**Hand-over after the visit: arm for machine tending**

The customer is a contract manufacturer with many plants. It runs its own machines, and its own fitters repair them. It wants a floor-standing six-axis industrial robot arm to load and unload machine tools. It will take 1,500 a year. This is a mid-priced product: purchase price counts, and so does every hour of standstill.

What they need:
- 10 kg of gripper and workpiece at 1,500 mm reach. The load's centre stays within 50 mm of the tool face and of its axis.
- At least 150°/s on the three main axes and 220°/s on the three wrist axes. The base must sweep at least 280°.
- Repeatability of ±0.1 mm.
- Protection to IP54, against coolant mist and chips.
- A standing area of 1.2 × 1.5 m at most, without the cabinet's plugs.
- No more than 450 kg, ready to be anchored, for their hoists.
- The floors are thin. They take M16 anchors, each pulled by 4 kN at most.
- If the control fails at full speed and load, the arm itself must stop its three main axes.

What it must fit:
- Grippers with an ISO 9409-1-50-4-M6 face. Their hoses and leads run outside the arm and need places to be clamped.
- The customer's cabinet, which holds the controller and the servo drives: 220 V AC, about 5 kW. Its two leads, power and signals, end in rectangular size 16B plugs with 40 contacts.

Repairs:
- Fitters must be able to take off the wrist without cutting wires.
- The arm must still know its position after a power cut, also while any battery is being changed.
- After a repair, each axis must be set to zero again with a plain workshop tool.

# The design

**What 10 kg at 1,500 mm asks of each joint**

I start with the links. The shoulder axis stands 160 mm out from the base axis, the lower arm is 660 mm long, and the forearm is 715 mm long with a 100 mm offset at the elbow. Stretched, the wrist centre is at 160 + 660 + √(715² + 100²) = 1,542 mm. The tool face is 162 mm beyond.

The worst static case is the arm held out level. The load alone puts 98 N × 1.59 m = 156 N m on J2. With the arm's own weight I estimate 565 N m there and 190 N m on J3. On J5 the load asks 98 × 0.212 = 21 N m, and the wrist's weight about 4 more. J4 sees the same 25 N m with the wrist bent square, and J6 sees 98 × 0.05 = 5 N m.

J1 carries no weight but swings everything. I estimate 85 kg m² when stretched.

**Where the motors sit**

A parallel linkage could keep the J3 drive down at the shoulder. That drive weighs 6.0 kg for the motor and 7.3 kg for the reducer, so at the elbow it costs J2 13.3 × 9.81 × 0.66 = 86 N m. J2 can carry that, and I save a second link with its bearings. The J3 drive goes in the elbow.

The wrist has the same choice. Motors at the elbow with nested shafts and bevel gears would lighten the forearm. But the J5 and J6 motors weigh only 1.15 and 0.6 kg, which is about 11 N m on J3. I put J5's motor across the root of the fork and J6's inside the wrist body. The middle of the forearm stays free for wires.

J1 to J3 get two-stage cycloidal reducers, whose main bearings also carry the links. J4 to J6 get strain-wave units of 50:1 with crossed-roller bearings. Output is motor torque × ratio × 0.8 for the cycloidal units and × 0.7 for the others:

- J1: 1.8 kW, 95:1, 455 N m rated and 1,350 peak. The peak reaches 190°/s in 3.3 × 85 / 1,350 = 0.21 s.
- J2: 2.4 kW, 121:1, 740 N m against 565.
- J3: 1.2 kW, 81:1, 258 N m against 190.
- J4: 400 W, 73:1 with its belt, 64 N m against 25.
- J5: 200 W, 68:1 with its belt, 30 N m against 25.
- J6: 100 W, 50:1, 11 N m against 5.

J2's motor turns fastest, at 173 / 6 × 121 = 3,490 rpm, and may turn at 4,500. Every motor has a brake. J2's holds 12 × 121 = 1,450 N m.

**Getting wires through a turning base**

A J1 motor in line with its reducer would be simplest, but it would block the middle. I stand it beside the axis, 99 mm away, and drive a 96-tooth gear with a 36-tooth pinion. A steel sleeve with a 42 mm bore then carries the wires through the grease. They hang loose there. With a base 90 mm lower and J1 at ±165°, the encoder cables would take 165° in 369 mm, or 447°/m. Robot cables are commonly rated for 180 to 360°/m. So the base is 250 mm high and J1 keeps to ±140°, which brings the twist to 140 / 0.459 = 305°/m, and I order cables of a kind rated for 360.

From there a conduit passes J2 in a loop and runs up inside the lower arm. At J3 a swivel on the axis takes a second, curved conduit, which turns with the elbow, so only the wires inside it twist. J4 is driven through a hollow tube, with a sleeve inside it that turns only with the forearm and guards the wrist's wires.

Two plug pairs in the elbow part the wrist's harness. Once it is also unplugged at the J5 and J6 motors, it can be drawn out to the rear, so forearm and wrist come off without cutting. Two lithium cells behind a door in the base keep the encoders counting. Each has its own diode, so one can be changed at a time. For zeroing, a 6 mm pin enters both links at J1 and J2, and a 3 mm key does so at J3 to J6. At J4 and J6 the key's seat on one link lies 13 and 19 mm outside the other link's rim, which would take a stepped key. A lug on the forearm and one on the tool flange bring each pair of notches to one radius.

**Castings, and what they weigh**

Base and turret are ductile iron. They sit low, where weight costs the motors little. The castings beyond J2 are A356-T6 aluminium, as iron with the same walls would weigh 2.6 times as much. Most have rooms wider than their openings, which a pressure die cannot form, so all are sand cast round cores and then machined. The lower arm has 8 mm walls. At its waist, J2's peak of 1,700 N m on a section modulus of about 90 cm³ gives 19 MPa, so in normal work stiffness governs.

The elbow cap and wrist covers are injection-moulded ABS, which pays at this volume. Sheet-metal parts are laser cut. Panels, lids and covers press a 3 mm sponge gasket to 2 mm against steel collars, so the squeeze does not depend on the fitter's hand.

**Holding it down**

Bolted straight to the floor, the foot would have its anchors 340 mm apart. On a 1,000 × 1,200 mm plate they stand at least 920 mm apart, and the same tipping moment pulls with 340/920 = 37% of the force. At 20 mm thick the plate weighs 188 kg. At 30 mm it would weigh 283 kg and, with an arm of 190 kg, break the limit of 450 kg.

**Stopping a runaway**

At 190°/s the stretched arm carries ½ × 85 × 3.32² = 470 J. A dog on the turret meets a polyurethane pad on a steel block at the front of the base, 26° past the controller's limit. I estimate 80 kN and size block and dog for 130 kN.

J2 and J3 have polyurethane sleeves on steel bushes. J2's stop takes about 100 kN at 17 mm from the bush's root. On 2,100 mm³ that is 810 MPa, so the bush is 42CrMo4 hardened to yield at 1,050.

J4 to J6 have limits in the controller only.

**Order of assembly**

Base, J1 reducer and turret go on the plate first. The J2 drive and lower arm follow. The elbow is built on a bench with its J3 drive. The main harness is drawn in while the elbow is open at both ends. Then come the J4 drive, forearm, fork and wrist, and the covers last. For service, the elbow cap uncovers the J4 belt and the plugs, and one wrist cover uncovers the J5 belt.

**Check against the brief**

- 10 kg at 1,500 mm: met, 1,542 mm to the wrist centre, with every joint inside its rated torque. J5 is the closest, at 25 of 30 N m.
- Speed: met. The slowest main axis does 173°/s against 150, and the slowest wrist axis 250°/s against 220.
- Sweep: met, 280°.
- Repeatability: to be tested. J1's hardened gears are not ground, and each tooth is thinned by 0.1 mm for distortion. That leaves 0.2 / 72 / 35.75 × 1,704 = 0.13 mm of play at the tool face if a point is approached from both sides. The reducers' own lost motion comes on top. Both are to be added up before release, and if they break ±0.1 mm, points must be approached from one side, as grinding J1's gears would take away only their own share.
- IP54: to be tested, with the ABS covers in the customer's coolant. The cable seal on the turret is drawn in EPDM, which oil swells, and must become NBR first.
- Standing area: met, 1.00 × 1.27 m of the 1.2 × 1.5 m, measured over the sockets, which overhang the plate's rear edge.
- Mass: met. I specify 190 kg for the arm and 378 kg in all, which is what adding up the links gives. About 7 kg of it are the 90 mm of iron wall, some 10 mm thick, that the cables' twist adds to the base.
- Anchors: 3 kN in normal work by my estimate, to be tested. Missed in a runaway: J2's blow of 100 kN at 0.15 m tips the plate with 15 kN m, which is about 15 / 0.92 / 2 = 8 kN on each of two anchors. J2's polyurethane sleeves must give way to dampers with a longer stroke, which keep the blow under 2 × 4 × 0.92 / 0.15 = 49 kN, less what the arm's weight already pulls; they cost more and take some of J2's travel, and their stroke is still to be worked out, as is the pull of J1's and J3's blows. The model below has neither these dampers nor the longer pad that J1 needs, and it isn't to be released before both are in it.
- Stops: missed so far. A blow at full speed, reach and load brings the lower arm and spots of base and turret to about their yield. The buffer is then renewed, and castings and reducers are inspected. At yield a casting may crack and drop the load, so J1's pad needs a longer stroke too, until the castings keep a margin that is to be worked out; the 26° between J1's limit and its pad leave room for it. For J3, the blow on bush and lugs has yet to be calculated.
- Tool face: met, with four M6 on a 50 mm circle, a 63 mm rim, a 31.5 mm recess and a 6 mm pin hole. Hoses: met, with tapped M6 pads on the lower arm, elbow and forearm. Without the forearm's two, the hoses would hang free over the last 830 mm.
- Cabinet: the sockets, two of size 16B with 40 contacts, and 220 V are met. The 5 kW is to be tested on a real cycle, as the motors' ratings add up to 6.1 kW.
- Wrist off without cutting: met, but J5 and J6 must then be set to zero again, as their encoders lose the cells. Position kept through power cuts and battery changes: met.
- Zeroing with a plain tool: met, with a 6 mm pin at J1 and J2 and a straight 3 mm key at J3 to J6.
- Price: not costed. Standstill: not shown, as repair times are missing.

Two more weak spots remain. The conduit at J2 flexes more tightly than is usual for its size, so it is a wearing part. Its life must be tested before release, and the loop made wider if that is short. The thick places in the elbow's front ring, the fork's cheeks and the wrist body may hold voids, and the first castings are to be X-rayed there.

design.py (build123d, millimetres) builds the pieces and their assembly, and ends with product, the parts list, where each made piece names the folder of its shop programs. Its other words: bodies: what moves as one, the first standing still; joins: how the copies of a body hold; joints: a tree, each at 0 in the pose drawn; couples: gears, screws, belts and cables; order: each copy with the way it comes from, and how far; show: about six seconds of the product at work; yearly: how many are made in a year; spec: the ratings, loads, sizes and flows of such a product; drives: what moves each axis; tools: tool points with their payload; unit: two parts of one bought reducer or screw; harnesses: wires and cables with their ends, holds and runs, cut to length; tolerances: datums, sizes and fits that matter, by piece. Part 1 of 4:

FILE: design.py
"""Six-axis industrial robot arm, 10 kg at 1,500 mm, on its floor plate.

Each link has a frame with X forward along the link and Y along the shoulder axis; the lower arm is on the -Y side.
"""
import math
from bisect import bisect
from functools import cache
from itertools import accumulate
from typing import NamedTuple

from build123d import *


# ---------------------------------------------------------------- kinds of feature

AXES = {"+X": (1, 0, 0), "-X": (-1, 0, 0), "+Y": (0, 1, 0), "-Y": (0, -1, 0), "+Z": (0, 0, 1), "-Z": (0, 0, -1)}
PITCH = {3: 0.5, 4: 0.7, 5: 0.8, 6: 1, 8: 1.25, 10: 1.5, 12: 1.75, 16: 2, 25: 1.5, 32: 1.5}
TAP_DRILL = {3: 2.5, 4: 3.3, 5: 4.2, 6: 5, 8: 6.8, 10: 8.5, 12: 10.2, 16: 14, 25: 23.5, 32: 30.5}
CLEARANCE = {3: 3.4, 4: 4.5, 5: 5.5, 6: 6.6, 8: 9, 10: 11, 12: 13.5, 16: 18}
CAP_HEAD = {3: (5.5, 2.5), 4: (7, 3), 5: (8.5, 4), 6: (10, 5), 8: (13, 6), 10: (16, 8), 12: (18, 10), 16: (24, 14)}  # across, key
HEX_HEAD = {8: (13, 5.3), 16: (24, 10)}  # across flats, high
KEYS = {8: (3, 5.2), 14: (5, 9), 19: (6, 12), 22: (6, 13.5), 36: (3, 19.2), 40: (3, 21.2)}  # DIN 6885, by shaft: width, and height from the axis; the thin tube takes 3 x 3
LEAD_IN, STOCK, DRAFT, KEY_PLAY = 0.5, 3, 1.5, 0.3
EDGE_BREAK = 0.4  # cut edges that a hand meets are chamfered by so much, or tumbled
GAUGE_PIN, NOTCH_WIDE = 6, 3  # an axis is at its zero when a pin (J1, J2) or a key (J3 to J6) enters both of its links
ON_FLOOR = (Align.CENTER, Align.CENTER, Align.MIN)
CENTRE = [(0, 0)]


def facing(axis, x=0, y=0, z=0):
    """The plane through a point that looks along an axis."""
    return Plane((x, y, z), x_dir=AXES["+Y" if "X" in axis else "+X"], z_dir=AXES[axis])


def behind(face, depth=0):
    """The plane that lies under a face and looks the other way."""
    return Plane(face.origin - face.z_dir * depth, x_dir=face.x_dir, z_dir=-face.z_dir)


def leg_at(thick, angle):
    """Where sheet goes on after a bend that starts at x = 0 and has one thickness as its inner radius."""
    return Pos(0, 0, 2 * thick) * Rot(0, -angle, 0) * Pos(0, 0, -2 * thick)


def polar(radius, angle):
    return radius * math.cos(math.radians(angle)), radius * math.sin(math.radians(angle))


def ring(count, circle, first=0):
    return [polar(circle / 2, first + 360 * k / count) for k in range(count)]


def corners(wide, high):
    return [(i * wide / 2, j * high / 2) for i, j in ((1, 1), (-1, 1), (-1, -1), (1, -1))]


class Screws(NamedTuple):
    """A screwed joint. The threads start at the face, and the heads bear one grip above it."""
    face: Plane
    spots: list
    d: int
    length: float
    grip: float
    passage: float = 0  # depth of the drilled hole, where it runs on past the thread

    @property
    def thread_depth(self):
        return math.ceil(self.length - self.grip + 1.5 * PITCH[self.d])

    @property
    def drill_depth(self):
        return self.passage or math.ceil(self.thread_depth + 2.5 * PITCH[self.d])

    def on(self, face):
        return self._replace(face=face)

    def less(self, washer):
        return self._replace(grip=self.grip - washer)

    def at(self, height):
        return [self.face.location * Pos(x, y, height) for x, y in self.spots]


class Dowels(NamedTuple):
    """Pins that stand half in each of two pieces."""
    face: Plane
    spots: list
    d: int
    length: float


class Seat(NamedTuple):
    """A round machined face with a stepped bore: (diameter, depth) for each step."""
    face: Plane
    across: float
    steps: tuple = ()
    stock: float = 9


class Flat(NamedTuple):
    """A milled face with round corners."""
    face: Plane
    wide: float
    high: float
    corner: float = 10
    stock: float = 9


class Notch(NamedTuple):
    """A zero mark: a slot along the x of a face."""
    face: Plane
    start: float
    end: float
    deep: float = 2


class Motor(NamedTuple):
    """An AC servo motor: the flange face is z = 0, and the shaft points along +z."""
    frame: float
    length: float
    cap: float
    flange: float
    pilot: float
    pilot_high: float
    circle: float
    screw: int
    shaft: int
    shaft_long: float
    shoulder: float
    sockets: tuple  # the mouths for power and encoder
    plug_way: tuple

    def screws(self, face, length, spacer=0):
        return Screws(face, ring(4, self.circle, 45), self.screw, length, self.flange + spacer)


class Cycloid(NamedTuple):
    """A two-stage cycloidal reducer: the case seats on z = 0, and the carrier's face is at z = out."""
    flange: float
    flange_thick: float
    body: float
    spigot: float
    spigot_long: float
    carrier: float
    out: float


# ---------------------------------------------------------------- skeleton

PLATE_WIDE, PLATE_LONG, PLATE_THICK, PLATE_REAR = 1000, 1200, 20, 250
ANCHOR_D, ANCHOR_PITCH = 16, (920, 1080)  # for work, four M16 anchors of the site hold the plate down, each with up to 3 kN
ANCHOR_SPOTS = [(x, y + PLATE_REAR - PLATE_LONG / 2) for x, y in corners(*ANCHOR_PITCH)]
BASE_HIGH, J1_STACK = 250, 80  # so high that the wires' twist at J1 stays under 360 degrees a metre
SHOULDER_OUT, SHOULDER_UP = 160, 245
ARM_LONG, ELBOW_OFFSET, FOREARM_LONG, HAND_LONG = 660, 100, 715, 162
LEAN, DROOP = 22, 32
FOLD, TILT = LEAN + DROOP, 90 - DROOP  # J3 and J5 from their zeros

BASE = Pos(0, 0, PLATE_THICK) * Rot(0, 0, -90)
TURRET = BASE * Pos(0, 0, BASE_HIGH + J1_STACK)
ARM = TURRET * Pos(SHOULDER_OUT, 0, SHOULDER_UP) * Rot(0, -90 - LEAN, 0)
ELBOW = ARM * Pos(ARM_LONG, 0, 0) * Rot(0, 90 + FOLD, 0)
FOREARM = ELBOW * Pos(0, 0, ELBOW_OFFSET)
FORK = FOREARM * Pos(FOREARM_LONG, 0, 0)
WRIST = FORK * Rot(0, TILT, 0)

# ---------------------------------------------------------------- bought drives

MAIN_MOTOR = Motor(130, 235, 55, 14, 110, 5, 145, 8, 22, 57, 9, ((81, -20, -145), (81, 20, -145)), (0, 0, 1))
J3_MOTOR = Motor(110, 165, 22, 12, 95, 3, 130, 8, 19, 55, 7, ((74, 14, -113), (74, 14, -150)), (0, 1, 0))
J4_MOTOR = Motor(60, 118, 22, 7, 50, 3, 70, 5, 14, 30, 5, ((35, -8, -100), (35, 8, -100)), (0, 0, -1))
J5_MOTOR = J4_MOTOR._replace(length=100, sockets=((35, -8, -88), (35, 8, -88)))
J6_MOTOR = Motor(40, 95, 20, 5, 30, 2.5, 46, 4, 8, 25, 4, ((24.5, -6, -34), (24.5, 6, -34)), (0, 0, -1))
# The cases have the flanges, spigots and screw circles of the sizes 100C, 80E and 42N. Their insides are left out
J1_REDUCER = Cycloid(250, 14, 216, 210, 14, 196, 84)
J2_REDUCER = Cycloid(222, 12, 190, 190, 25, 160, 53)
J3_REDUCER = Cycloid(159, 10, 133, 133, 24, 118, 39)
O_RINGS = {"J1": ((214, 2), (155, 2)), "J2": ((192, 1.5), (100, 2)), "J3": ((135, 1.5), (80, 2))}  # under the case, on the carrier, each inside its screws
CARRIER_PILOT = 4  # how deep a carrier sits in the link that it turns
INPUT_D, SEAL_D, SEAL_WIDE = 40, 58, 8  # input gears and their lip seals
CONE_UNDER, CONE_ANGLE = 3.5, 25  # a shaft enters its lip seal by a cone that starts so much under size
J4_RING, J4_RING_WIDE, J4_SPIGOT, J4_OUTPUT, J4_OUT, J4_HUB = 154, 26, 118, 146, 37, 30
WAVE_FLANGE, WAVE_THICK, WAVE_BODY, WAVE_OUTPUT, WAVE_OUT, WAVE_PILOT = 112, 14, 88, 70, 44, 2  # size 25, at J5 and J6
BEARING_BORE, BEARING_D, BEARING_WIDE = 40, 62, 12  # 6908
JOURNAL, SLIDING_SEAT, BEARING_SEAT = 39.98, 62.03, 61.98  # g6; G7 at J4, where the outer ring floats; N7 at J5, where the inner ring floats
END_FLOAT = 0.5
PLUG_WASHER, SLOT_WASHER, EARTH_WASHER, J2_WASHER, J3_WASHER, STOP_WASHER = 1, 0.8, 1, 2, 1.6, 2.5
SEAL_WASHER = 1  # under the screws of the input gears, whose bores stand in grease
MODULE, GEAR_TEETH, PINION_TEETH = 1.5, 96, 36
BACKLASH = 0.1  # no machine here grinds teeth, so each is thinned by more than the quench moves it; 0.004 degrees at J1
BELT_PITCH, BELT_WIDE, BELT_THICK, CORD_LINE = 5, 9, 1.7, 0.57  # HTD 5M
MOTOR_TEETH, J4_TEETH, J5_TEETH, J4_CENTRES, J5_CENTRES = 22, 32, 30, 57, 160
PULLEY_FACE, PULLEY_RIM, PULLEY_LONG = 11, 1.5, 21.5
GROOVE_R, GROOVE_DEEP, TOOTH_TIP_R = 1.65, 2.15, 0.5  # the HTD 5M groove
SET_SCREW_AT = 17
RATIO = {"J1": 35.75, "J2": 121, "J3": 81, "wave": 50}

# ---------------------------------------------------------------- base

FOOT, FOOT_THICK, FOOT_PITCH, FOOT_EAR = 384, 18, 340, 36
BOX_REAR, BOX_WIDE, BOX_HIGH, BOX_MID = -268, 180, 136, 70
GASKET, GASKET_GAP, SHEET, PANEL_THICK = 3, 2, 3, 4
LIMITER_D, LIMITER_HOLE, LIMITER_HEAD = 6, 6.4, 1  # a cover's screws clamp steel collars, which set the gasket's squeeze
COVER_GRIP = GASKET_GAP + SHEET + LIMITER_HEAD
PANEL_SIZE, PANEL_WINDOW, DOOR_SIZE, DOOR_WINDOW = (168, 118), (136, 88), (88, 108), (64, 90)
SOLE_RING, SOLE_GROOVE = (355, 5), (357, 5)  # seals the base's open foot on the plate, and clings to the groove's inner wall
BASE_SOLE = Flat(facing("-Z", -30), 520, 460)
BASE_TOP = Seat(facing("+Z", z=BASE_HIGH), 320, ((J1_REDUCER.spigot, J1_REDUCER.spigot_long + 2),))
SUMP_AT, SUMP_WALL, SUMP_SEAL_D = 227, 7, 68  # the floor under the J1 reducer, from which its grease is drained
SUMP_SEAT = Seat(facing("+Z", z=SUMP_AT + 3), 90, ((SUMP_SEAL_D, SEAL_WIDE), (60, 15)), 4)
BASE_REAR = Flat(facing("-X", BOX_REAR, 0, BOX_MID), 210, 170)
DRAIN_FLAT = Flat(facing("+Y", 0, 137, 246), 60, 60)
DOOR_SEAT = Plane(Pos(-215, -BOX_WIDE / 2, -STOCK) * Rot(90 - DRAFT, 0, 0) * Pos(0, 78, 0))
PANEL, DOOR = BASE_REAR.face.offset(GASKET_GAP), DOOR_SEAT.offset(GASKET_GAP)
DOOR_INSIDE = behind(DOOR)
SOCKET_SPOTS, SOCKET_CUTOUT, SOCKET_HOLES, INSERT_BACK = [(36, 0), (-36, 0)], (82, 35), corners(103, 32), 12  # size 16B, upright, 56 over its levers
SOCKET_FLANGE, SOCKET_GASKET, SOCKET_GAP = (113, 45), 2, 1.6
EARTH_WAYS, EARTH_PITCH, EARTH_BAR_HIGH = 8, 6, 14
EARTH_LUG = 8  # no thicker than the wall that feeds it
BOARD_SIZE, BOARD_AT, BOARD_THICK, STANDOFF_D, STANDOFF_HIGH = (56, 24), -29, 1.6, 4.2, 7  # all that the door carries stays 3 mm inside the cored window
BOARD_HOLES = corners(48, 16)
CELL_D, CELL_LONG, CELL_AT, CLAMP_THICK, CLAMP_WIDE, CLAMP_LONG = 14.5, 50.5, 10, 1, 24, 56
BUMPER_D = 6
BOARD = DOOR_INSIDE.location * Pos(0, BOARD_AT, STANDOFF_HIGH)
CELLS = DOOR_INSIDE.location * Pos(0, CELL_AT, 0)
BASE_BAR, AXIS_BAR, FINGER_D, FINGER_LONG = (-110, 44), (13, 28), 10, 34  # cast bars, each with a finger for a cable tie
# Block and dog are tempered steel tees. Their stems are wedges, so that the dog meets the whole pad. A tenon takes the shear of the blow, and two M16 its moment.
# At full speed the loaded arm brings 470 J, which the pad and the arm's own spring share at about 80 kN. The tees are sized for 130 kN, at which the pad
# holds it all in 12 mm of its 13 mm of stroke: 90 kN of pull on a screw. After such a blow the pad is renewed and the reducers are checked.
J1_STOP_R, J1_STOP_UP, BUFFER_SIZE, BUFFER_LONG, BUFFER_HOLES = 170, 290, (50, 36), 20, [(12.5, 0), (-12.5, 0)]
TEE_FROM, TEE_TO, TEE_WIDE, TEE_SPOTS, WEDGE = 134, 206, 104, [(160, 34), (160, -34)], 6
TENON_FROM, TENON_WIDE, TENON_HIGH, TENON_PLAY = 144, 24, 8, 0.1
STOP_THICK, STOP_FOOT, STOP_HIGH, LEDGE_UP, LEDGE_OUT = 22, 37, 77, 232, 198
STOP_LEDGE = Flat(facing("+Z", (TEE_FROM + TEE_TO) / 2, 0, LEDGE_UP), TEE_TO - TEE_FROM + 2, TEE_WIDE + 24, 10, 22)
STOP_SLOT = Flat(facing("+Z", TENON_FROM + 30, 0, LEDGE_UP - TENON_HIGH - 0.5), 80, TENON_WIDE, 10, TENON_HIGH + 0.5)
BOX_BOSS = (-212, -56)
J1_ZERO_SPOT = (-128, 60)

FOOT_BOLTS = Screws(facing("+Z"), corners(FOOT_PITCH, FOOT_PITCH), 16, 35, 19)
FOOT_DOWELS = Dowels(facing("+Z"), [(110, 172), (-110, -172)], 10, 20)
J1_CASE_SCREWS = Screws(BASE_TOP.face, ring(16, 233, 11.25), 8, 30, J1_REDUCER.flange_thick)
BASE_TOOLING = J1_CASE_SCREWS._replace(spots=J1_CASE_SCREWS.spots[2::4], passage=50)  # drilled through, to hold the casting
PANEL_SCREWS = Screws(BASE_REAR.face, corners(152, 104) + [(0, 52), (0, -52)], 4, 12, GASKET_GAP + PANEL_THICK + LIMITER_HEAD)
DOOR_SCREWS = Screws(DOOR_SEAT, corners(76, 96), 4, 12, COVER_GRIP)
SOCKET_SCREWS = Screws(PANEL.offset(PANEL_THICK), [(x + v, y + u) for x, y in SOCKET_SPOTS for u, v in SOCKET_HOLES], 4, 10, 4 + SOCKET_GAP)
EARTH_SCREW = Screws(behind(PANEL), [(0, 32), (0, -32)], 4, 8, 4)
BASE_EARTH = Screws(facing("-X", -232, 58, 100), CENTRE, 4, 8, EARTH_WASHER + 1)
VENT = Screws(DOOR.offset(SHEET), [(22, 3)], 6, 7, SHEET)
BOARD_SCREWS = Screws(Plane(BOARD), BOARD_HOLES, 3, 6, BOARD_THICK)
CLAMP_SCREWS = Screws(Plane(CELLS).offset(STANDOFF_HIGH), [(23, 0), (-23, 0)], 3, 6, CLAMP_THICK)
J1_STOP_SCREWS = Screws(facing("+Z", z=LEDGE_UP), TEE_SPOTS, 16, 40, 20)
J1_DRAIN = Screws(facing("+Y", 0, DRAIN_FLAT.face.origin.Y, SUMP_AT + 4), CENTRE, 8, 10, PLUG_WASHER, 40)
BASE_ZERO = Dowels(BASE_TOP.face, [J1_ZERO_SPOT], GAUGE_PIN, 20)

# ---------------------------------------------------------------- turret

PLATFORM_R, DECK, BOSS_R, J2_SEAT_Y, J2_MOTOR_Y = 148, 52, 122, -36, 20
J1_CENTRES = MODULE * (GEAR_TEETH + PINION_TEETH) / 2
RISER_HIGH, PINION_ROOM, RISER_RING = 58, 64, (67, 2)
GEAR_AT, GEAR_WIDE, GEAR_BORE, GEAR_PILOT, GEAR_SUNK, GEAR_ROOM = 17, 18, 66, 90, 3, 40
PINION_WIDE, PINION_LONG, PINION_BORE = 20, 85, 30  # an end cap in the bore keeps the grease out of the keyway
EAR_SIDES = (J2_SEAT_Y + 7, 4)
HUB_R, DECK_WALL, DECK_POCKET = 106, 10, (62, 158, 32)  # the ring on the carrier; the motor's deck is cored from below: half width, reach, height
SLEEVE_D, SLEEVE_BORE, SLEEVE_FOOT, SLEEVE_LONG, SLEEVE_GROOVES = 60, 42, -88, 137, (5, 132.5)
RAMP_LONG, RAMP_ANGLE = 2.5, 30  # leads the sleeve's O-ring into the turret
PIPE_D, PIPE_BELOW, PIPE_TOP = 50, 26, 160  # the sleeve's ends: the seal's track, and the standpipe in which the wires twist
# A rubber cap closes the standpipe. Four of its holes each hug one round jacket. The fifth grips the arm's loose wires, and opens only into the conduit,
# which is clamped in the cap's socket and is closed all the way to the elbow's gland: base, conduit and elbow are one sealed room.
CAP_D, CAP_SKIRT, CAP_TOP, CAP_SOCKET, CAP_WALL, CAP_HUG, BAND_WIDE = 62, 18, 14, 16, 3, 1, 9
MOTOR_CABLE_D, ENCODER_CABLE_D, BUNDLE_D = 8, 4.4, 13
SEAL_HOLES = {"arm": (polar(13, 205), BUNDLE_D), "J1 motor": (polar(14.5, 77), MOTOR_CABLE_D), "J1 encoder": (polar(16.5, 37), ENCODER_CABLE_D),
              "J2 motor": (polar(14.5, -27), MOTOR_CABLE_D), "J2 encoder": (polar(16.5, 13), ENCODER_CABLE_D)}
CAP_MOUTH = facing("+Z", *SEAL_HOLES["arm"][0], CAP_TOP)
# the neck under the shoulder, a closed box: height, rear, front, the arm's side, the motors' side, and the sweep of its front toward the arm
NECK_ROWS = [(30, 35, 147, -88, 31, 28), (44, 42, 144, -74, 31, 18), (60, 47, 153, -64, 31, 10), (80, 50, 192, -57, 30, 8), (105, 53, 248, -50, 27, 8), (130, 58, 272, -43, 22, 8), (160, 72, 262, -30, 13, 8)]
NECK_CORE = [(-12, 103, 123, -32, 12), (18, 101, 122, -36, 11), (44, 84, 120, -42, 8), (62, 76, 130, -38, 7), (82, 76, 162, -32, 6), (105, 80, 206, -26, 3), (130, 86, 226, -19, -2)]
J2_STOP_Y, J2_STOP_SPOTS, J2_BOSS_R, STOP_BOSS_R = -54, [polar(150, -46), polar(139, 176)], 27, 24
# A stop's bush stands in a bore and on its flange. The lug meets the whole sleeve, and squeezes it by 9 mm before it reaches steel.
SLEEVE_BUFFER, BUFFER_WIDE, BUSH_D, BUSH_FLANGE, BUSH_SUNK = 48, 32, 25, 4, 16
BUSH_LONG, BUSH_RELIEF = BUSH_SUNK + BUSH_FLANGE + BUFFER_WIDE, 0.5
# At full speed the loaded arm brings 290 J to a stop of J2, which the sleeve and the arm's own spring share at about 100 kN.
# That bends the hardened bush to 810 of its 1,050 MPa; the sleeve is renewed after such a blow.
J2_BUSH_D, J2_BUSH_FILLET, J2_SHANK_D, J2_SHANK_LONG = 28, 2, 32, 46
J2_BUSH_LONG = J2_SHANK_LONG + BUSH_FLANGE + BUFFER_WIDE
DOG_THICK, DOG_FOOT, DOG_HIGH = 22, 18, 58
DOG_SLOT = STOP_SLOT._replace(face=facing("-Z", -STOP_SLOT.face.origin.X, 0, STOP_SLOT.stock))
CONDUIT_D, CONDUIT_BORE, HOLDER_UP, HOLDER_WIDE, HOLDER_HOLES = 28.5, 21, 18, 20, [(0, 24), (0, -24)]
BRACKET_THICK = 6
TURRET_SOLE = Seat(facing("-Z"), 430, ((J1_REDUCER.carrier, CARRIER_PILOT), (151, GEAR_ROOM), (SLEEVE_D, SLEEVE_FOOT + SLEEVE_LONG + 0.5), (52, 64)), 11)
TURRET_DECK = Flat(facing("+Z", 0, 108, DECK), 160, 150, 10, 14)
TURRET_PADS = [Flat(facing("+Z", -61, -10, DECK), 88, 200), Flat(facing("+Z", 20, -84, DECK), 100, 36)]
PINION_SEAT = Seat(facing("+Z", 0, J1_CENTRES, DECK), 0, ((PINION_ROOM, 42),))
J2_SEAT = Seat(facing("-Y", SHOULDER_OUT, J2_SEAT_Y, SHOULDER_UP), J2_REDUCER.flange + 2, ((J2_REDUCER.spigot, 26),), 14)
J2_MOTOR_SEAT = Seat(facing("+Y", SHOULDER_OUT, J2_MOTOR_Y, SHOULDER_UP), 190, ((MAIN_MOTOR.pilot, 6), (SEAL_D, 10 + SEAL_WIDE), (50, 26)))
J2_STOP_SEATS = [Seat(Plane(J2_SEAT.face.location * Pos(x, y, J2_SEAT_Y - J2_STOP_Y)), 2 * J2_BOSS_R + 2, ((J2_SHANK_D, J2_SHANK_LONG),)) for x, y in J2_STOP_SPOTS]
RISER_SEAT = Seat(facing("+Z", z=RISER_HIGH), 0, ((MAIN_MOTOR.pilot, 6), (90, 30), (SEAL_D, 30 + SEAL_WIDE), (50, RISER_HIGH + 5)))
J1_MOTOR_AT = behind(PINION_SEAT.face.offset(RISER_HIGH)).location * Rot(0, 0, 180)
J2_MOTOR_AT = behind(J2_MOTOR_SEAT.face).location * Rot(0, 0, -90)
MESH = Rot(0, 0, 180 / PINION_TEETH)

TURRET_SCREWS = Screws(facing("+Z", z=CARRIER_PILOT), [spot for first in (33, 47, 61) for spot in ring(3, 178, first)], 12, 45, 28)  # three on each post of the carrier
J1_DOWEL = Dowels(TURRET_SCREWS.face, [polar(89, 227)], 6, 16)
TURRET_ZERO = Dowels(facing("+Z"), [J1_ZERO_SPOT], GAUGE_PIN, 80)
J2_ZERO_R = 131
SHOULDER_ZERO = Dowels(J2_SEAT.face, [(0, J2_ZERO_R)], GAUGE_PIN, 84)
GEAR_SCREWS = Screws(facing("+Z", z=GEAR_AT + GEAR_SUNK), ring(6, 80), 5, 16, 9)
J1_MOTOR_SCREWS = MAIN_MOTOR.screws(PINION_SEAT.face, 80, RISER_HIGH)
J2_MOTOR_SCREWS = MAIN_MOTOR.screws(J2_MOTOR_SEAT.face, 25)
J2_CASE_SCREWS = Screws(J2_SEAT.face, ring(16, 206, 11.25), 8, 30, J2_REDUCER.flange_thick)
J2_STOP_SCREWS = Screws(J2_SEAT.face.offset(J2_SEAT_Y - J2_STOP_Y - J2_SHANK_LONG), J2_STOP_SPOTS, 10, 100, J2_BUSH_LONG + STOP_WASHER, 32)
DOG_SCREWS = Screws(facing("+Z"), [(-x, y) for x, y in TEE_SPOTS], 16, 45, 27)
BRACKET_SCREWS = Screws(facing("+Z", z=DECK), [(-50, 0), (-50, -34)], 5, 12, BRACKET_THICK, 14)
TURRET_HOLDER = Screws(Plane(Pos(-42, -124, DECK + BRACKET_THICK) * Rot(0, 0, -25)), HOLDER_HOLES, 5, 12, 6)
J1_PLUGS = Screws(facing("+Z", z=DECK), [(-27, -56), (-63, 22)], 8, 10, PLUG_WASHER, 16)  # inlet and vent
J2_PLUG = Screws(facing("+Y", SHOULDER_OUT, J2_MOTOR_Y, SHOULDER_UP + 78), CENTRE, 8, 10, PLUG_WASHER, 24)

# ---------------------------------------------------------------- lower arm

# along the arm: outer side, inner side, half depth
ARM_ROWS = [(-96, -158, -96, 96), (10, -186, -96, 96), (90, -208, -108, 88), (150, -223, -128, 78), (230, -239, -152, 70), (325, -246, -167, 65),
            (420, -243, -176, 63), (540, -232, -176, 67), (610, -223, -170, 76), (655, -215, -164, 81), (741, -196, -162, 81)]
ARM_WALL, ARM_FULLNESS, ARM_BAND, BAND_SHARE = 8, 6, 4, 0.45
J2_HUB_R, J2_HUB_Y, J2_FLOOR_Y, J3_HUB_R, J3_HUB_Y, J3_FLOOR_Y = 101, -85, -107, 85, -153, -173
J3_STOP_R, J3_STOP_ANGLE, J2_LUG_Y = 118, 160, -60
J3_STOP_SPOT = polar(J3_STOP_R, J3_STOP_ANGLE)
GREASE_WAY = 2  # a recess in each hub, from the carrier's bore to the outlet plug
J2_HUB = Seat(facing("+Y", 0, J2_HUB_Y), 208, ((J2_REDUCER.carrier, CARRIER_PILOT), (72, CARRIER_PILOT + GREASE_WAY)))
J3_HUB = Seat(facing("+Y", ARM_LONG, J3_HUB_Y), 296, ((J3_REDUCER.carrier, CARRIER_PILOT), (72, CARRIER_PILOT + GREASE_WAY)))
J2_ARM_SCREWS = Screws(behind(J2_HUB.face, CARRIER_PILOT), ring(12, 128, 15), 10, 35, J2_HUB_Y - CARRIER_PILOT - J2_FLOOR_Y + J2_WASHER)
J3_ARM_SCREWS = Screws(behind(J3_HUB.face, CARRIER_PILOT), ring(12, 98, 15), 8, 30, J3_HUB_Y - CARRIER_PILOT - J3_FLOOR_Y + J3_WASHER)
J2_DOWEL = Dowels(J2_ARM_SCREWS.face, [(-64, 0)], 6, 16)
J3_DOWEL = Dowels(J3_ARM_SCREWS.face, [(49, 0)], 6, 16)
J3_STOP_SEAT = Seat(facing("+Y", ARM_LONG + J3_STOP_SPOT[0], J3_HUB_Y, J3_STOP_SPOT[1]), 0, ((BUSH_D, BUSH_SUNK),))
J3_STOP_SCREW = Screws(J3_STOP_SEAT.face.offset(-BUSH_SUNK), CENTRE, 10, 70, BUSH_LONG + STOP_WASHER)
ARM_ZERO = Dowels(facing("+Y", 0, J2_LUG_Y), [(J2_ZERO_R, 0)], GAUGE_PIN, 20)
HUB_NOTCH = Notch(Plane(J3_HUB.face.origin, AXES["+Z"], AXES["+Y"]), J3_HUB_R - 6, J3_HUB_R + 3, 3)
DRESS_HOLES = [Screws(facing("-Y", x, y), CENTRE, 6, 6, 0) for x, y in ((122, -225), (568, -236))]  # for the clamps of the user's hoses
ARM_HOLDER = Screws(facing("-Y", 83, -152), HOLDER_HOLES, 5, 16, TURRET_HOLDER.grip)
HOLDER_PAD = Flat(ARM_HOLDER.face, 22, 66, 7)
# J3 flexes no conduit. The arm's length ends in a bend, which a bracket holds in the window, clear of its rim. A swivel on the axis takes the loop,
# which turns with the elbow as a whole; only the wires inside it twist.
STAY_THICK, STAY_WIDE, STAY_HIGH, STAY_BACK, STAY_FOOT, STAY_TOP = 3, 44, 47, 23, 36, 8
STAY_SCREWS = Screws(Plane((ARM_LONG, J3_FLOOR_Y - 4, 0), AXES["+Z"], AXES["-Y"]), [(-29, 8), (-29, -8)], 5, 12, STAY_THICK)
STAY_PAD = Flat(Plane(STAY_SCREWS.face.location * Pos(-5, 0)), 66, STAY_WIDE + 4, 16)
BEND_THREAD = Screws(behind(STAY_SCREWS.face, STAY_THICK - STAY_HIGH), CENTRE, 32, 13, 0)
BEND_R, FITTING_D, FITTING_DEEP, SWIVEL_NUT, SWIVEL_LONG = 20, 36, 16, 13, 31
LOCK_RING = [(CONDUIT_D / 2, 6), (CONDUIT_D / 2 - 0.5, 6), (CONDUIT_D / 2, 9)]  # a fitting's barb, which snaps into a corrugation
BEND_INLET = facing("-X", -BEND_R - 8, 0, BEND_R)
BEND_AT, SWIVEL_AT = BEND_THREAD.face.location * Rot(0, 0, 90), STAY_SCREWS.face.offset(STAY_HIGH).location
J2_ARM_PLUG = Screws(facing("-Y", -30, -140), CENTRE, 8, 10, PLUG_WASHER, 53)
J3_ARM_PLUG = Screws(facing("-Y", ARM_LONG + 32, J3_FLOOR_Y), CENTRE, 8, 10, PLUG_WASHER, 18)

# ---------------------------------------------------------------- elbow

ELBOW_REAR, ELBOW_FRONT, ELBOW_R, ELBOW_MOUTH, CROSS_R = -86, 140, 106, 93, 92
CROSS_END, J3_SUNK, J3_MOTOR_Y, PAD_TOP = -150, 32, 14, 213
WAIST_R, J3_LUG_ANGLES, FEED_RIB_AT = 79, (338.5, 151.5), -58
PAD_CORE = [(170, 60, 41), (197, 54, 35)]  # the hollow under the top pad: height, and half width at its rear and front
CAP_DEEP, COVER_WALL, COVER_LIP = 78, 2.5, SHEET
BRIDGE_THICK, BRIDGE_R, BRIDGE_WIDE, MOTOR_PLATE_THICK = 15, 102, 100, 6
MOTOR_PLATE_HOLES = corners(20, 76)
TUBE_D, TUBE_BORE, TUBE_END, TUBE_FLAT, GUARD_D, GUARD_WALL = 45, 30, 36, 0.8, 25, 1.5
ELBOW_BAR, ELBOW_POST = (78, 160), (2, -70, 137)  # a cast bar, and a post with a finger: the leads are tied to them, out of the drive tube's reach
# The arm's halves of the wrist's two plug pairs snap into a bracket in the elbow's mouth: plug, its place on the leg, cut-out
SHELF_THICK, SHELF_WIDE, SHELF_BEND, SHELF_LUG = 2, 34, 60, 9
WRIST_PLUGS = {"wrist power": ("Micro-Fit 2x6", (21, 3), (7.3, 19.3)), "wrist signal": ("Micro-Fit 2x7", (38, 9), (7.3, 22.3))}
TUBE_KEY_LONG = 16
CLIP_BORE, CLIP_WALL, CLIP_ASIDE, CLIP_DOWN = 9.5, 1.2, 11, 54
J3_MOUTH = Seat(facing("-Y", 0, CROSS_END), 244, ((164, J3_SUNK), (J3_REDUCER.spigot, 57), (110, 66), (SEAL_D, 66 + SEAL_WIDE), (50, 83)))
J3_MOTOR_FLAT = Flat(facing("+Y", 0, J3_MOTOR_Y), 116, 116, 12, 4)
J3_MOTOR_SEAT = Seat(J3_MOTOR_FLAT.face, 0, ((J3_MOTOR.pilot, 20),))
J4_SEAT = Seat(facing("+X", ELBOW_FRONT, 0, ELBOW_OFFSET), 190, ((J4_SPIGOT, 22),))
ELBOW_BACK = Seat(facing("-X", ELBOW_REAR, 0, ELBOW_OFFSET), 2 * ELBOW_R + 10, stock=12)
ELBOW_TOP = Flat(facing("+Z", 5, 0, PAD_TOP), 140, 140)
CONDUIT_GLAND = Screws(facing("-Y", -24, -112, 122), CENTRE, 32, 14, 3, 26)
J3_GLAND = Screws(facing("+Y", -45, 112, 118), CENTRE, 25, 10, 0, 24)
J3_GLAND_HOLES = {"motor": ((3, 0), 6.4), "encoder": ((-5, 0), ENCODER_CABLE_D)}
J3_SEAT = J3_MOUTH.face.offset(-J3_SUNK)
J3_MOTOR_AT = behind(J3_MOTOR_SEAT.face).location * Rot(0, 0, 90)  # terminal box up, plugs to the rear
J4_DRIVE = ELBOW_BACK.face.location * Rot(0, 0, -90)  # x toward the motor, z to the rear
J4_PLATE_AT = J4_DRIVE * Pos(J4_CENTRES, 0, -MOTOR_PLATE_THICK)
J4_MOTOR_AT = J4_PLATE_AT * Rot(0, 0, -90)
J4_BELT_AT = BRIDGE_THICK + 3
TUBE_FRONT = ELBOW_REAR - ELBOW_FRONT + J4_HUB - 20
GUARD_LONG, TUBE_SCREW_AT, BELT_TRAVEL = 305, 8, 2

J3_CASE_SCREWS = Screws(J3_SEAT, ring(16, 146, 11.25), 6, 20, J3_REDUCER.flange_thick)
J3_MOTOR_SCREWS = J3_MOTOR.screws(J3_MOTOR_SEAT.face, 25)
J4_CASE_SCREWS = Screws(J4_SEAT.face, ring(8, 132, 22.5), 5, 30, 20)
BRIDGE_SCREWS = Screws(Plane(J4_DRIVE), [polar(98, a) for a in (25, 155, 205, 335)], 4, 25, BRIDGE_THICK)
BRIDGE_DOWELS = Dowels(Plane(J4_DRIVE), [polar(98, 12), polar(98, 180)], 4, 12)
J4_PLATE_SCREWS = Screws(Plane(J4_DRIVE * Pos(J4_CENTRES, 0, 0)), MOTOR_PLATE_HOLES, 4, 20, BRIDGE_THICK + SLOT_WASHER)
PLATE_CLIP = Screws(Plane(J4_DRIVE * facing("-Y", -CLIP_DOWN - CLIP_ASIDE, -BRIDGE_WIDE / 2, BRIDGE_THICK / 2).location * Rot(0, 0, -90)), CENTRE, 4, 8, 2 * CLIP_WALL)
SHELF_SCREWS = Screws(Plane((ELBOW_REAR, -69, ELBOW_OFFSET), AXES["-Z"], AXES["-X"]), [(-11, 10), (-23, 10)], 4, 10, SHELF_THICK)
SHELF_AT = behind(SHELF_SCREWS.face, -SHELF_THICK).location
J4_MOTOR_SCREWS = J4_MOTOR.screws(behind(Plane(J4_PLATE_AT)), 12)
CAP_SCREWS = Screws(ELBOW_BACK.face, [polar(100, a) for a in (0, 50, 130, 180, 230, 310)], 4, 12, COVER_GRIP)
PAD_HOLES = Screws(facing("+Z", z=PAD_TOP), [(-35, 42), (-35, -42), (46, -26), (46, 26)], 6, 6, 0)  # for the user's valves, whose hoses and leads run outside the arm
J3_PLUG = Screws(facing("-Z", 0, -88.5, 2 - WAIST_R), CENTRE, 8, 10, PLUG_WASHER, 26)
MOUTH_NOTCH = Notch(J3_MOUTH.face, -CROSS_R - 3, 6 - CROSS_R, 3)
ELBOW_NOTCH = Notch(facing("+Z", z=200), 118, 138, 9)

# ---------------------------------------------------------------- forearm, fork and wrist

COLLAR_R, COLLAR_AT, FOREARM_END, FOREARM_SPIGOT, FOREARM_BORE = 78, 168, 448, 52, 42
FORK_R, FORK_ROOT_R, FORK_RIM, THROAT, NECK_R = 68, 63, 11, -118, 50
FORK_SIDES, FORK_GAP, FORK_DRAFT, CHEEK_EDGE = (-68, 96), (-44, 46), 1.1, 1
NECK_END, NECK_WALL = FOREARM_END - FOREARM_LONG, 12
COVER_DEEP, COVER_FLANGE = 22, 4.5  # with the wall, the flange gives the gasket a land of 7
LID_SIZE, LID_WINDOW, LID_CORNER = (88, 112), (74, 82), 22
COVER_RADII = (FORK_R - 1, FORK_ROOT_R - 1)
COVER_SPOTS = [(61.5, 0), (0, 61.5), (-J5_CENTRES, 56.5), (-J5_CENTRES - 56.5, 0), (-J5_CENTRES, -56.5), (0, -61.5)]
STUB_PILOT, STUB_FLANGE, STUB_THICK, STUB_BORE = 64, 86, 5, 32
WRIST_HALF, WRIST_DEEP, WRIST_REAR, WRIST_FRONT, WRIST_MOUTH = 42, 58, -70, 88, 68
MOUNT_D, MOUNT_THICK, MOUNT_SUNK = 122, 13, 3
FLANGE_THICK = HAND_LONG - WRIST_FRONT - MOUNT_THICK - WAVE_OUT
FLANGE_D, FLANGE_RIM, FLANGE_RECESS, FLANGE_CIRCLE, FLANGE_STEP = 78, 63, 31.5, 50, 6  # ISO 9409-1-50-4-M6

COLLAR_SEAT = Seat(facing("-X", COLLAR_AT), 180, ((J4_OUTPUT, ELBOW_FRONT + J4_OUT - COLLAR_AT),))
NECK_SEAT = Seat(facing("-X", NECK_END), 120, ((FOREARM_SPIGOT, 16),))
CHEEK_FACES = [Flat(facing(axis, -J5_CENTRES / 2, y), 320, 160) for axis, y in zip(("-Y", "+Y"), FORK_SIDES)]
THROAT_FACE = Flat(facing("+X", THROAT, sum(FORK_GAP) / 2), FORK_GAP[1] - FORK_GAP[0], 160, 1)
J5_SEAT = Seat(facing("+Y", 0, 70), WAVE_FLANGE + 1, ((WAVE_BODY, 26),), 30)
J5_MOTOR_SEAT = Seat(facing("+Y", -J5_CENTRES, 70), 100, stock=5)
STUB_SEAT = Seat(facing("-Y", 0, -54), STUB_FLANGE + 4, ((STUB_PILOT, 12),), 5)
WRIST_DRIVEN = Seat(facing("+Y", 0, WRIST_HALF), 110, ((WAVE_OUTPUT, WAVE_PILOT),))
WRIST_BEARING = Seat(facing("-Y", 0, -WRIST_HALF), 110, ((BEARING_SEAT, BEARING_WIDE), (58, 17)))
WRIST_NOSE = Seat(facing("+X", WRIST_FRONT), 150, ((WRIST_MOUTH, 17),))
J5_REDUCER_AT = behind(J5_SEAT.face.offset(WAVE_THICK)).location
J5_DRIVE = J5_SEAT.face.location * Rot(0, 0, 180)  # x toward the motor, z outward
J5_MOTOR_AT = J5_DRIVE * Pos(J5_CENTRES, 0, 0)
J5_BELT_AT = WAVE_THICK + 5
J6_REDUCER_AT = WRIST_NOSE.face.offset(MOUNT_THICK).location
J6_MOTOR_AT = WRIST_NOSE.face.offset(MOUNT_SUNK).location * Rot(0, 0, 90)
FLANGE_AT = J6_REDUCER_AT * Pos(0, 0, WAVE_OUT)

FOREARM_SCREWS = Screws(facing("+X", ELBOW_FRONT + J4_OUT), ring(8, 132), 6, 25, 16)
FOREARM_PADS = [Screws(facing("+Z", x, 0, z), CENTRE, 6, 6, 0) for x, z in ((300, 57), (390, 50))]  # for the clamps of the user's hoses
J4_DOWEL = Dowels(FOREARM_SCREWS.face, [polar(66, 11.25)], 4, 12)
FORK_SCREWS = Screws(facing("+X", NECK_END), ring(6, 66, 30), 6, 25, NECK_WALL)
FORK_DOWEL = Dowels(FORK_SCREWS.face, [(34, 0)], 6, 16)
LID_SCREWS = Screws(THROAT_FACE.face, [(0, 49), (0, -49)], 4, 12, COVER_GRIP)
COVER_SCREWS = [Screws(facing(axis, 0, y), COVER_SPOTS, 4, 12, COVER_GRIP) for axis, y in zip(("-Y", "+Y"), FORK_SIDES)]
J5_CASE_SCREWS = Screws(J5_SEAT.face, ring(12, 102, 15), 4, 25, WAVE_THICK)
J6_CASE_SCREWS = J5_CASE_SCREWS._replace(face=Plane(J6_REDUCER_AT), length=20)
J5_PLATE_SCREWS = Screws(Plane(J5_MOTOR_AT), MOTOR_PLATE_HOLES, 4, 16, MOTOR_PLATE_THICK + SLOT_WASHER)
J5_MOTOR_SCREWS = J5_MOTOR.screws(behind(Plane(J5_MOTOR_AT)), 12)
CHEEK_CLIP = PLATE_CLIP.on(facing("-Y", -112, -56, 14))
STUB_SCREWS = Screws(STUB_SEAT.face, ring(4, 75, 45), 4, 12, STUB_THICK)
WRIST_SCREWS = Screws(behind(WRIST_DRIVEN.face, WAVE_PILOT), ring(8, 46, 22.5), 5, 16, 8.5)
FLANGE_SCREWS = WRIST_SCREWS.on(Plane(FLANGE_AT))
J5_DOWEL = Dowels(WRIST_SCREWS.face, [(-29, 0)], 4, 12)
J6_DOWEL = J5_DOWEL._replace(face=FLANGE_SCREWS.face)
MOUNT_SCREWS = Screws(WRIST_NOSE.face, corners(44, 76), 5, 16, 7)
J6_MOTOR_SCREWS = J6_MOTOR.screws(behind(Plane(J6_MOTOR_AT)), 10)
TOOL_HOLES = Screws(facing("+Z", z=FLANGE_THICK), ring(4, FLANGE_CIRCLE, 45), 6, 8, 0)
TOOL_PIN = Dowels(behind(TOOL_HOLES.face), [(FLANGE_CIRCLE / 2, 0)], 6, 12)
COLLAR_NOTCH = Notch(facing("+Z", z=200 - ELBOW_OFFSET), 166, 194, 9)  # in line with the elbow's
FORK_NOTCH = Notch(facing("+X", FORK_R), FORK_GAP[1] - 3, FORK_GAP[1] + 8, 3)
WRIST_NOTCH = Notch(facing("+Y", 0, WRIST_HALF - 2), FORK_R - 4, FORK_R + 8)
MOUNT_NOTCH = Notch(facing("+Z", z=MOUNT_THICK), MOUNT_D / 2 - 3, MOUNT_D / 2 + 3)
FLANGE_NOTCH = Notch(facing("-Z", z=-WAVE_PILOT), MOUNT_D / 2 - 3, MOUNT_D / 2 + 9, 9)  # in line with the mount's


# ---------------------------------------------------------------- features


def outline(points):
    """A polygon; a third number rounds that corner."""
    with BuildSketch(mode=Mode.PRIVATE) as sketch:
        turning = sum(a[0] * b[1] - b[0] * a[1] for a, b in zip(points, [*points[1:], points[0]]))
        Polygon(*[p[:2] for p in (points if turning > 0 else points[::-1])], align=None)
        for x, y, radius in (p for p in points if len(p) == 3):
            fillet(sketch.vertices().sort_by_distance((x, y, 0))[0], radius)
    return sketch.sketch


def oval(first, second, apart):
    """Two circles and their tangents: one radius at the origin, the other at x = apart."""
    long = abs(apart)
    angle = math.degrees(math.acos((first - second) / long))
    (x0, y0), (x1, y1) = polar(first, angle), polar(second, angle)
    with BuildLine(mode=Mode.PRIVATE) as rim:
        ThreePointArc((x0, y0), (-first, 0), (x0, -y0))
        Line((x0, -y0), (long + x1, -y1))
        ThreePointArc((long + x1, -y1), (long + second, 0), (long + x1, y1))
        Line((long + x1, y1), (x0, y0))
    face = Face(rim.wire())
    return Rot(0, 0, 0 if apart > 0 else 180) * Rot(0 if face.normal_at().Z > 0 else 180, 0, 0) * face


def oblong(x0, x1, y0, y1, corner):
    return outline([(x0, y0, corner), (x1, y0, corner), (x1, y1, corner), (x0, y1, corner)])


def turned(profile, at=Plane.XY, mode=Mode.ADD):
    """Revolves a profile of (radius, height) about the normal of a plane."""
    revolve(at.location * (Plane.XZ * outline(profile)), Axis(at.origin, at.z_dir), mode=mode)


def raised(sketch, at, high, taper=0, mode=Mode.ADD):
    """Extrudes a sketch from a plane."""
    extrude(at * sketch, high, dir=at.z_dir, taper=taper, mode=mode)


def drafted(sketch, near, far, edge=0, taper=DRAFT):
    """A side view (x, z), drawn from the parting at y = 0 to y = near and y = far, with its edges rounded."""
    with BuildPart(mode=Mode.PRIVATE) as block:
        extrude(Plane.XZ * sketch, -near, taper=taper)
        extrude(-(Plane.XZ * sketch).faces()[0], far, taper=taper)
        if edge:
            sides = block.faces().sort_by(Axis.Y)
            fillet(sides[0].edges() + sides[-1].edges(), edge)
    return block.part


def rounded_box(x0, x1, y0, y1, z0, z1, edge):
    with BuildPart(mode=Mode.PRIVATE) as block:
        with Locations((x0, y0, z0)):
            Box(x1 - x0, y1 - y0, z1 - z0, align=Align.MIN)
        fillet(block.edges(), edge)
    return block.part


def blend(body, radius):
    """Fillets the edges along which the last feature met the body."""
    fillet(body.edges(Select.NEW), radius)


def rod(at, d, long, mode=Mode.ADD):
    with Locations(at):
        Cylinder(d / 2, long, align=ON_FLOOR, mode=mode)


def holes(places, profile):
    with BuildPart(mode=Mode.PRIVATE) as hole:
        turned(profile)
    with Locations(*places):
        add(hole.part, mode=Mode.SUBTRACT)


def tapped(screws, through=0):
    """Threaded holes under a joint's face: blind with the drill's point, or through a thickness."""
    major, minor, thread, drilled = screws.d / 2, TAP_DRILL[screws.d] / 2, screws.thread_depth, screws.drill_depth
    point = 0.6 * minor if screws.d <= 25 else 0
    end = [(major, -through), (0, -through)] if through else [(major, -thread), (minor, -thread), (minor, -drilled), (0, -drilled - point)]
    holes(screws.at(0), [(0, 0), (major, 0), *end])


def cleared(screws, sink=0, deep=1):
    """Clearance holes above a joint's face, with a counterbore or spot face for each head."""
    r, top = CLEARANCE[screws.d] / 2, screws.grip + deep
    head = [(r, screws.grip), (sink / 2, screws.grip), (sink / 2, top)] if sink else [(r, top)]
    holes(screws.at(0), [(0, 0), (r, 0), *head, (0, top)])


def reamed(dowels, side, unreamed=1):
    """Blind H7 holes for dowels, above (1) or below (-1) their face."""
    r, deep = dowels.d / 2, dowels.length / 2 + 1.5
    profile = [(0, 0), (r, 0), (r, deep - unreamed), (r - 0.1, deep - unreamed), (r - 0.1, deep), (0, deep + 0.6 * (r - 0.1))]
    holes([dowels.face.location * Pos(x, y) for x, y in dowels.spots], [(x, side * z) for x, z in profile])

def bored(seat):
    """Faces a seat and bores its steps, with a lead-in at the mouth of each."""
    profile, top = [(0, seat.stock), (seat.across / 2, seat.stock), (seat.across / 2, 0)] if seat.across else [(0, 0)], 0
    for d, deep in seat.steps:
        profile += [(d / 2 + LEAD_IN, -top), (d / 2, -top - LEAD_IN), (d / 2, -deep)]
        top = deep
    turned([*profile, (0, -top)], seat.face, Mode.SUBTRACT)


def milled(flat):
    raised(oblong(-flat.wide / 2, flat.wide / 2, -flat.high / 2, flat.high / 2, flat.corner), flat.face, flat.stock, mode=Mode.SUBTRACT)


def notched(notch):
    with BuildSketch(notch.face, mode=Mode.PRIVATE) as slot:
        with Locations(((notch.start + notch.end) / 2, 0)):
            SlotCenterToCenter(notch.end - notch.start, NOTCH_WIDE)
    extrude(slot.sketch, -notch.deep, mode=Mode.SUBTRACT)


def groove_sizes(bore, cord):
    """Middle radius, width and depth of the groove that squeezes an O-ring by 22%."""
    return (bore + cord) / 2, 1.36 * cord, 0.78 * cord


def ring_groove(size, face):
    r, wide, deep = groove_sizes(*size)
    turned([(r - wide / 2, 0), (r + wide / 2, 0), (r + wide / 2, -deep), (r - wide / 2, -deep)], face, Mode.SUBTRACT)


def key(shaft, start, long):
    wide, high = KEYS[shaft]
    with Locations((0, 0, start)):
        Box(high, wide, long, align=(Align.MIN, Align.CENTER, Align.MIN))


def keyway(shaft, start, long):
    wide, high = KEYS[shaft]
    with Locations((0, 0, start)):
        Box(high + KEY_PLAY, wide, long, align=(Align.MIN, Align.CENTER, Align.MIN), mode=Mode.SUBTRACT)


def hexagon(across, start, high, mode=Mode.ADD):
    raised(outline(ring(6, across / math.cos(math.pi / 6))), Plane.XY.offset(start), high, mode=mode)


def involute(teeth):
    """The outline of a spur gear of 20 degrees, with a tooth on +x."""
    pitch, pressure = MODULE * teeth / 2, math.radians(20)
    base, root, tip = pitch * math.cos(pressure), pitch - 1.25 * MODULE, pitch + MODULE

    def half(radius):
        roll = math.acos(min(base / radius, 1))
        return math.degrees((math.pi * MODULE / 2 - BACKLASH) / (2 * pitch) + math.tan(pressure) - pressure - math.tan(roll) + roll)

    step, radii = 360 / teeth, (root, pitch, tip)
    with BuildSketch(mode=Mode.PRIVATE) as sketch:
        with BuildLine():
            for at in (k * step for k in range(teeth)):
                ThreePointArc(*[polar(r, at - half(r)) for r in radii])
                ThreePointArc(polar(tip, at - half(tip)), polar(tip, at), polar(tip, at + half(tip)))
                ThreePointArc(*[polar(r, at + half(r)) for r in radii[::-1]])
                Line(polar(root, at + half(root)), polar(root, at + step - half(root)))
        make_face()
    return sketch.sketch


def arm_section(x, y0, y1, high, slope):
    """A full oval across the lower arm. Both halves lean in from the parting by the draft."""
    y, half, power, edges = (y0 + y1) / 2, (y1 - y0) / 2, 2 / ARM_FULLNESS, []
    lean, turns = min(slope * high, 0.6 * half), [k * math.pi / 400 for k in range(401)]
    rise = [math.sin(t) ** power if 0 < k < 400 else 0 for k, t in enumerate(turns)]
    for z in (high, -high):
        fine = [Vector(x, y + (half - lean * r) * math.copysign(abs(math.cos(t)) ** power, math.cos(t)), z * r) for t, r in zip(turns, rise)]
        run = [0, *accumulate((b - a).length for a, b in zip(fine, fine[1:]))]
        spots = [(bisect(run, s := run[-1] * k / 16) - 1, s) for k in range(1, 16)]
        points = [fine[0], *(fine[i] + (fine[i + 1] - fine[i]) * ((s - run[i]) / (run[i + 1] - run[i])) for i, s in spots), fine[-1]]
        ways = [Vector(0, -lean, way * z).normalized() * (run[-1] / 16) for way in (1, -1)]
        edges.append(Edge.make_spline(points, ways, parameters=list(range(17)), scale=False))
    return Wire(edges)


def lofted(rows, count):
    """A smooth solid through rows, which are first laid at even steps on curves that never overshoot them."""
    steps = [math.hypot(b[0] - a[0], max(abs(v - u) for u, v in zip(a[1:], b[1:]))) for a, b in zip(rows, rows[1:])]
    rates = [[(v - u) / h for u, v in zip(a, b)] for a, b, h in zip(rows, rows[1:], steps)]
    slopes = [rates[0], *([2 * p * q / (p + q) if p * q > 0 else 0 for p, q in zip(a, b)] for a, b in zip(rates, rates[1:])), rates[-1]]
    even = []
    for i in range(count):
        s, k = i * sum(steps) / (count - 1), 0
        while k < len(steps) - 1 and s > steps[k]:
            s, k = s - steps[k], k + 1
        t, h = s / steps[k], steps[k]
        even.append([(1 + 2 * t) * (1 - t) ** 2 * a + t * (1 - t) ** 2 * h * p + t * t * (3 - 2 * t) * b + t * t * (t - 1) * h * q
                     for a, b, p, q in zip(rows[k], rows[k + 1], slopes[k], slopes[k + 1])])
    return Solid.make_loft([arm_section(*row, math.tan(math.radians(2 * DRAFT))) for row in even])


def barrel_end(row, following):
    """Rows that close an end of the lower arm in a half circle about its joint."""
    x, outer, inner, radius = row
    rows = []
    for f in (0.025, 0.1, 0.2, 0.3, 0.4, 0.5, 0.6, 0.7, 0.8, 0.87, 0.93, 0.97, 0.99, 1):
        along = math.copysign(radius * (1 - math.sqrt(1 - f * f)), following[0] - x)
        rows.append((x + along, outer + (following[1] - outer) * along / (following[0] - x), inner, radius * f))
    return rows


# ---------------------------------------------------------------- castings: the skin with its stock, the cored room, then the machining


def stop_ledge():
    half, top = TEE_WIDE / 2 + 2, LEDGE_UP + STOCK
    with BuildPart(mode=Mode.PRIVATE) as ledge:
        raised(oblong(100, LEDGE_OUT, -half, half, 8), Plane.XY.offset(152), top - 152, DRAFT)
        raised(outline([(100, 154), (130, 154), (LEDGE_OUT + 2, 206), (LEDGE_OUT + 2, top), (100, top)]), Plane.XZ.offset(-half), 2 * half, mode=Mode.INTERSECT)
    return ledge.part


@cache
def base_skin():
    with BuildPart() as foot:
        with BuildSketch(Plane.XY.offset(-STOCK)) as sole:
            Rectangle(FOOT, FOOT)
            with Locations(*FOOT_BOLTS.spots):
                Circle(FOOT_EAR)
            fillet(sole.vertices().filter_by(lambda v: abs(max(abs(v.X), abs(v.Y)) - FOOT / 2) < 0.01), 25)
        extrude(amount=FOOT_THICK + STOCK, taper=2)
        fillet(foot.faces().sort_by(Axis.Z)[-1].edges(), 3)
    with BuildPart() as box:
        raised(oblong(BOX_REAR - 5.8, -60, -BOX_WIDE / 2, BOX_WIDE / 2, 12), Plane.XY.offset(-STOCK), BOX_HIGH + STOCK, DRAFT)
        fillet(box.faces().sort_by(Axis.Z)[-1].edges(), 6)
    with BuildPart() as drain_pad:
        raised(oblong(-14, 14, 100, DRAIN_FLAT.face.origin.Y + 4, 10), Plane.XY.offset(185), 59, DRAFT)
        fillet(drain_pad.faces().sort_by(Axis.Z)[-1].edges(), 6)
    with BuildPart() as skin:
        turned([(0, -STOCK), (185, -STOCK), (184, 29, 40), (131, 230, 60), (130, BASE_HIGH + STOCK), (0, BASE_HIGH + STOCK)])
        add(box.part)
        blend(skin, 10)
        add(drain_pad.part)
        add(stop_ledge())
        raised(oval(12, 18, 20), facing("+Z", *J1_ZERO_SPOT, BOX_HIGH - 4), BASE_HIGH + STOCK - BOX_HIGH + 3, 0.5)
        turned([(0, -2), (25, -2), (24, 5, 2), (0, 5)], facing("+Z", *BOX_BOSS, BOX_HIGH))
        add(foot.part)
        blend(skin, 3)
    return skin.part


@cache
def base_room():
    under = SUMP_AT - SUMP_WALL
    with BuildPart() as box:
        raised(oblong(-79, 79, 9, BOX_HIGH - 8, 10), facing("+X", BOX_REAR + 12), 196)
        fillet(box.faces().sort_by(Axis.X)[0].edges(), 6)
    with BuildPart() as room:
        turned([(0, -STOCK), (172, -STOCK), (172, 34, 12), (128, 204, 12), (109, under, 6), (45, under), (41, under - 4), (27, under - 4),
                (27, SUMP_AT + 6), (41, SUMP_AT + 6), (43, SUMP_AT, 2), (102, SUMP_AT, 2), (102, BASE_HIGH + STOCK), (0, BASE_HIGH + STOCK)])
        add(box.part)
        raised(oblong(-50, 46, -56, 56, 6), DOOR_SEAT.offset(-14), 14, mode=Mode.SUBTRACT)  # frame for the door's screws
        for face, (wide, high) in ((BASE_REAR.face, PANEL_WINDOW), (DOOR_SEAT, DOOR_WINDOW)):
            raised(oblong(-wide / 2, wide / 2, -high / 2, high / 2, 6), face.offset(-24), 36)
        raised(oblong(-9, 26, -9, 9, 4), behind(BASE_EARTH.face), EARTH_LUG, mode=Mode.SUBTRACT)  # lug for the earth wire
        for (x, z), finger in ((BASE_BAR, "-X"), (AXIS_BAR, "+Z")):
            rod(facing("+Y", x, -180, z), 14, 360, Mode.SUBTRACT)
            rod(facing(finger, x, 0, z), FINGER_D, FINGER_LONG, Mode.SUBTRACT)
    return room.part


def make_base():
    with BuildPart() as base:
        add(base_skin())
        add(base_room(), mode=Mode.SUBTRACT)
        for flat in (BASE_SOLE, BASE_REAR, DRAIN_FLAT, STOP_LEDGE, STOP_SLOT):
            milled(flat)
        bored(BASE_TOP)
        bored(SUMP_SEAT)
        ring_groove(SOLE_GROOVE, facing("-Z"))
        cleared(FOOT_BOLTS._replace(grip=FOOT_BOLTS.grip - 3), 34, 4)
        reamed(FOOT_DOWELS, 1)
        reamed(BASE_ZERO, -1)
        for screws in (J1_CASE_SCREWS, BASE_TOOLING, PANEL_SCREWS, DOOR_SCREWS, J1_STOP_SCREWS, J1_DRAIN):
            tapped(screws)
        tapped(BASE_EARTH, EARTH_LUG)
    return base.part


def neck_section(z, rear, front, near, far, sweep):
    """Both halves lean in from the parting."""
    return Plane.XY.offset(z) * outline([(rear, 0), (rear + 1.5 * sweep, near, 16), (front - sweep, near, 16), (front, 0), (front - 4, far, 10), (rear + 4, far, 10)])
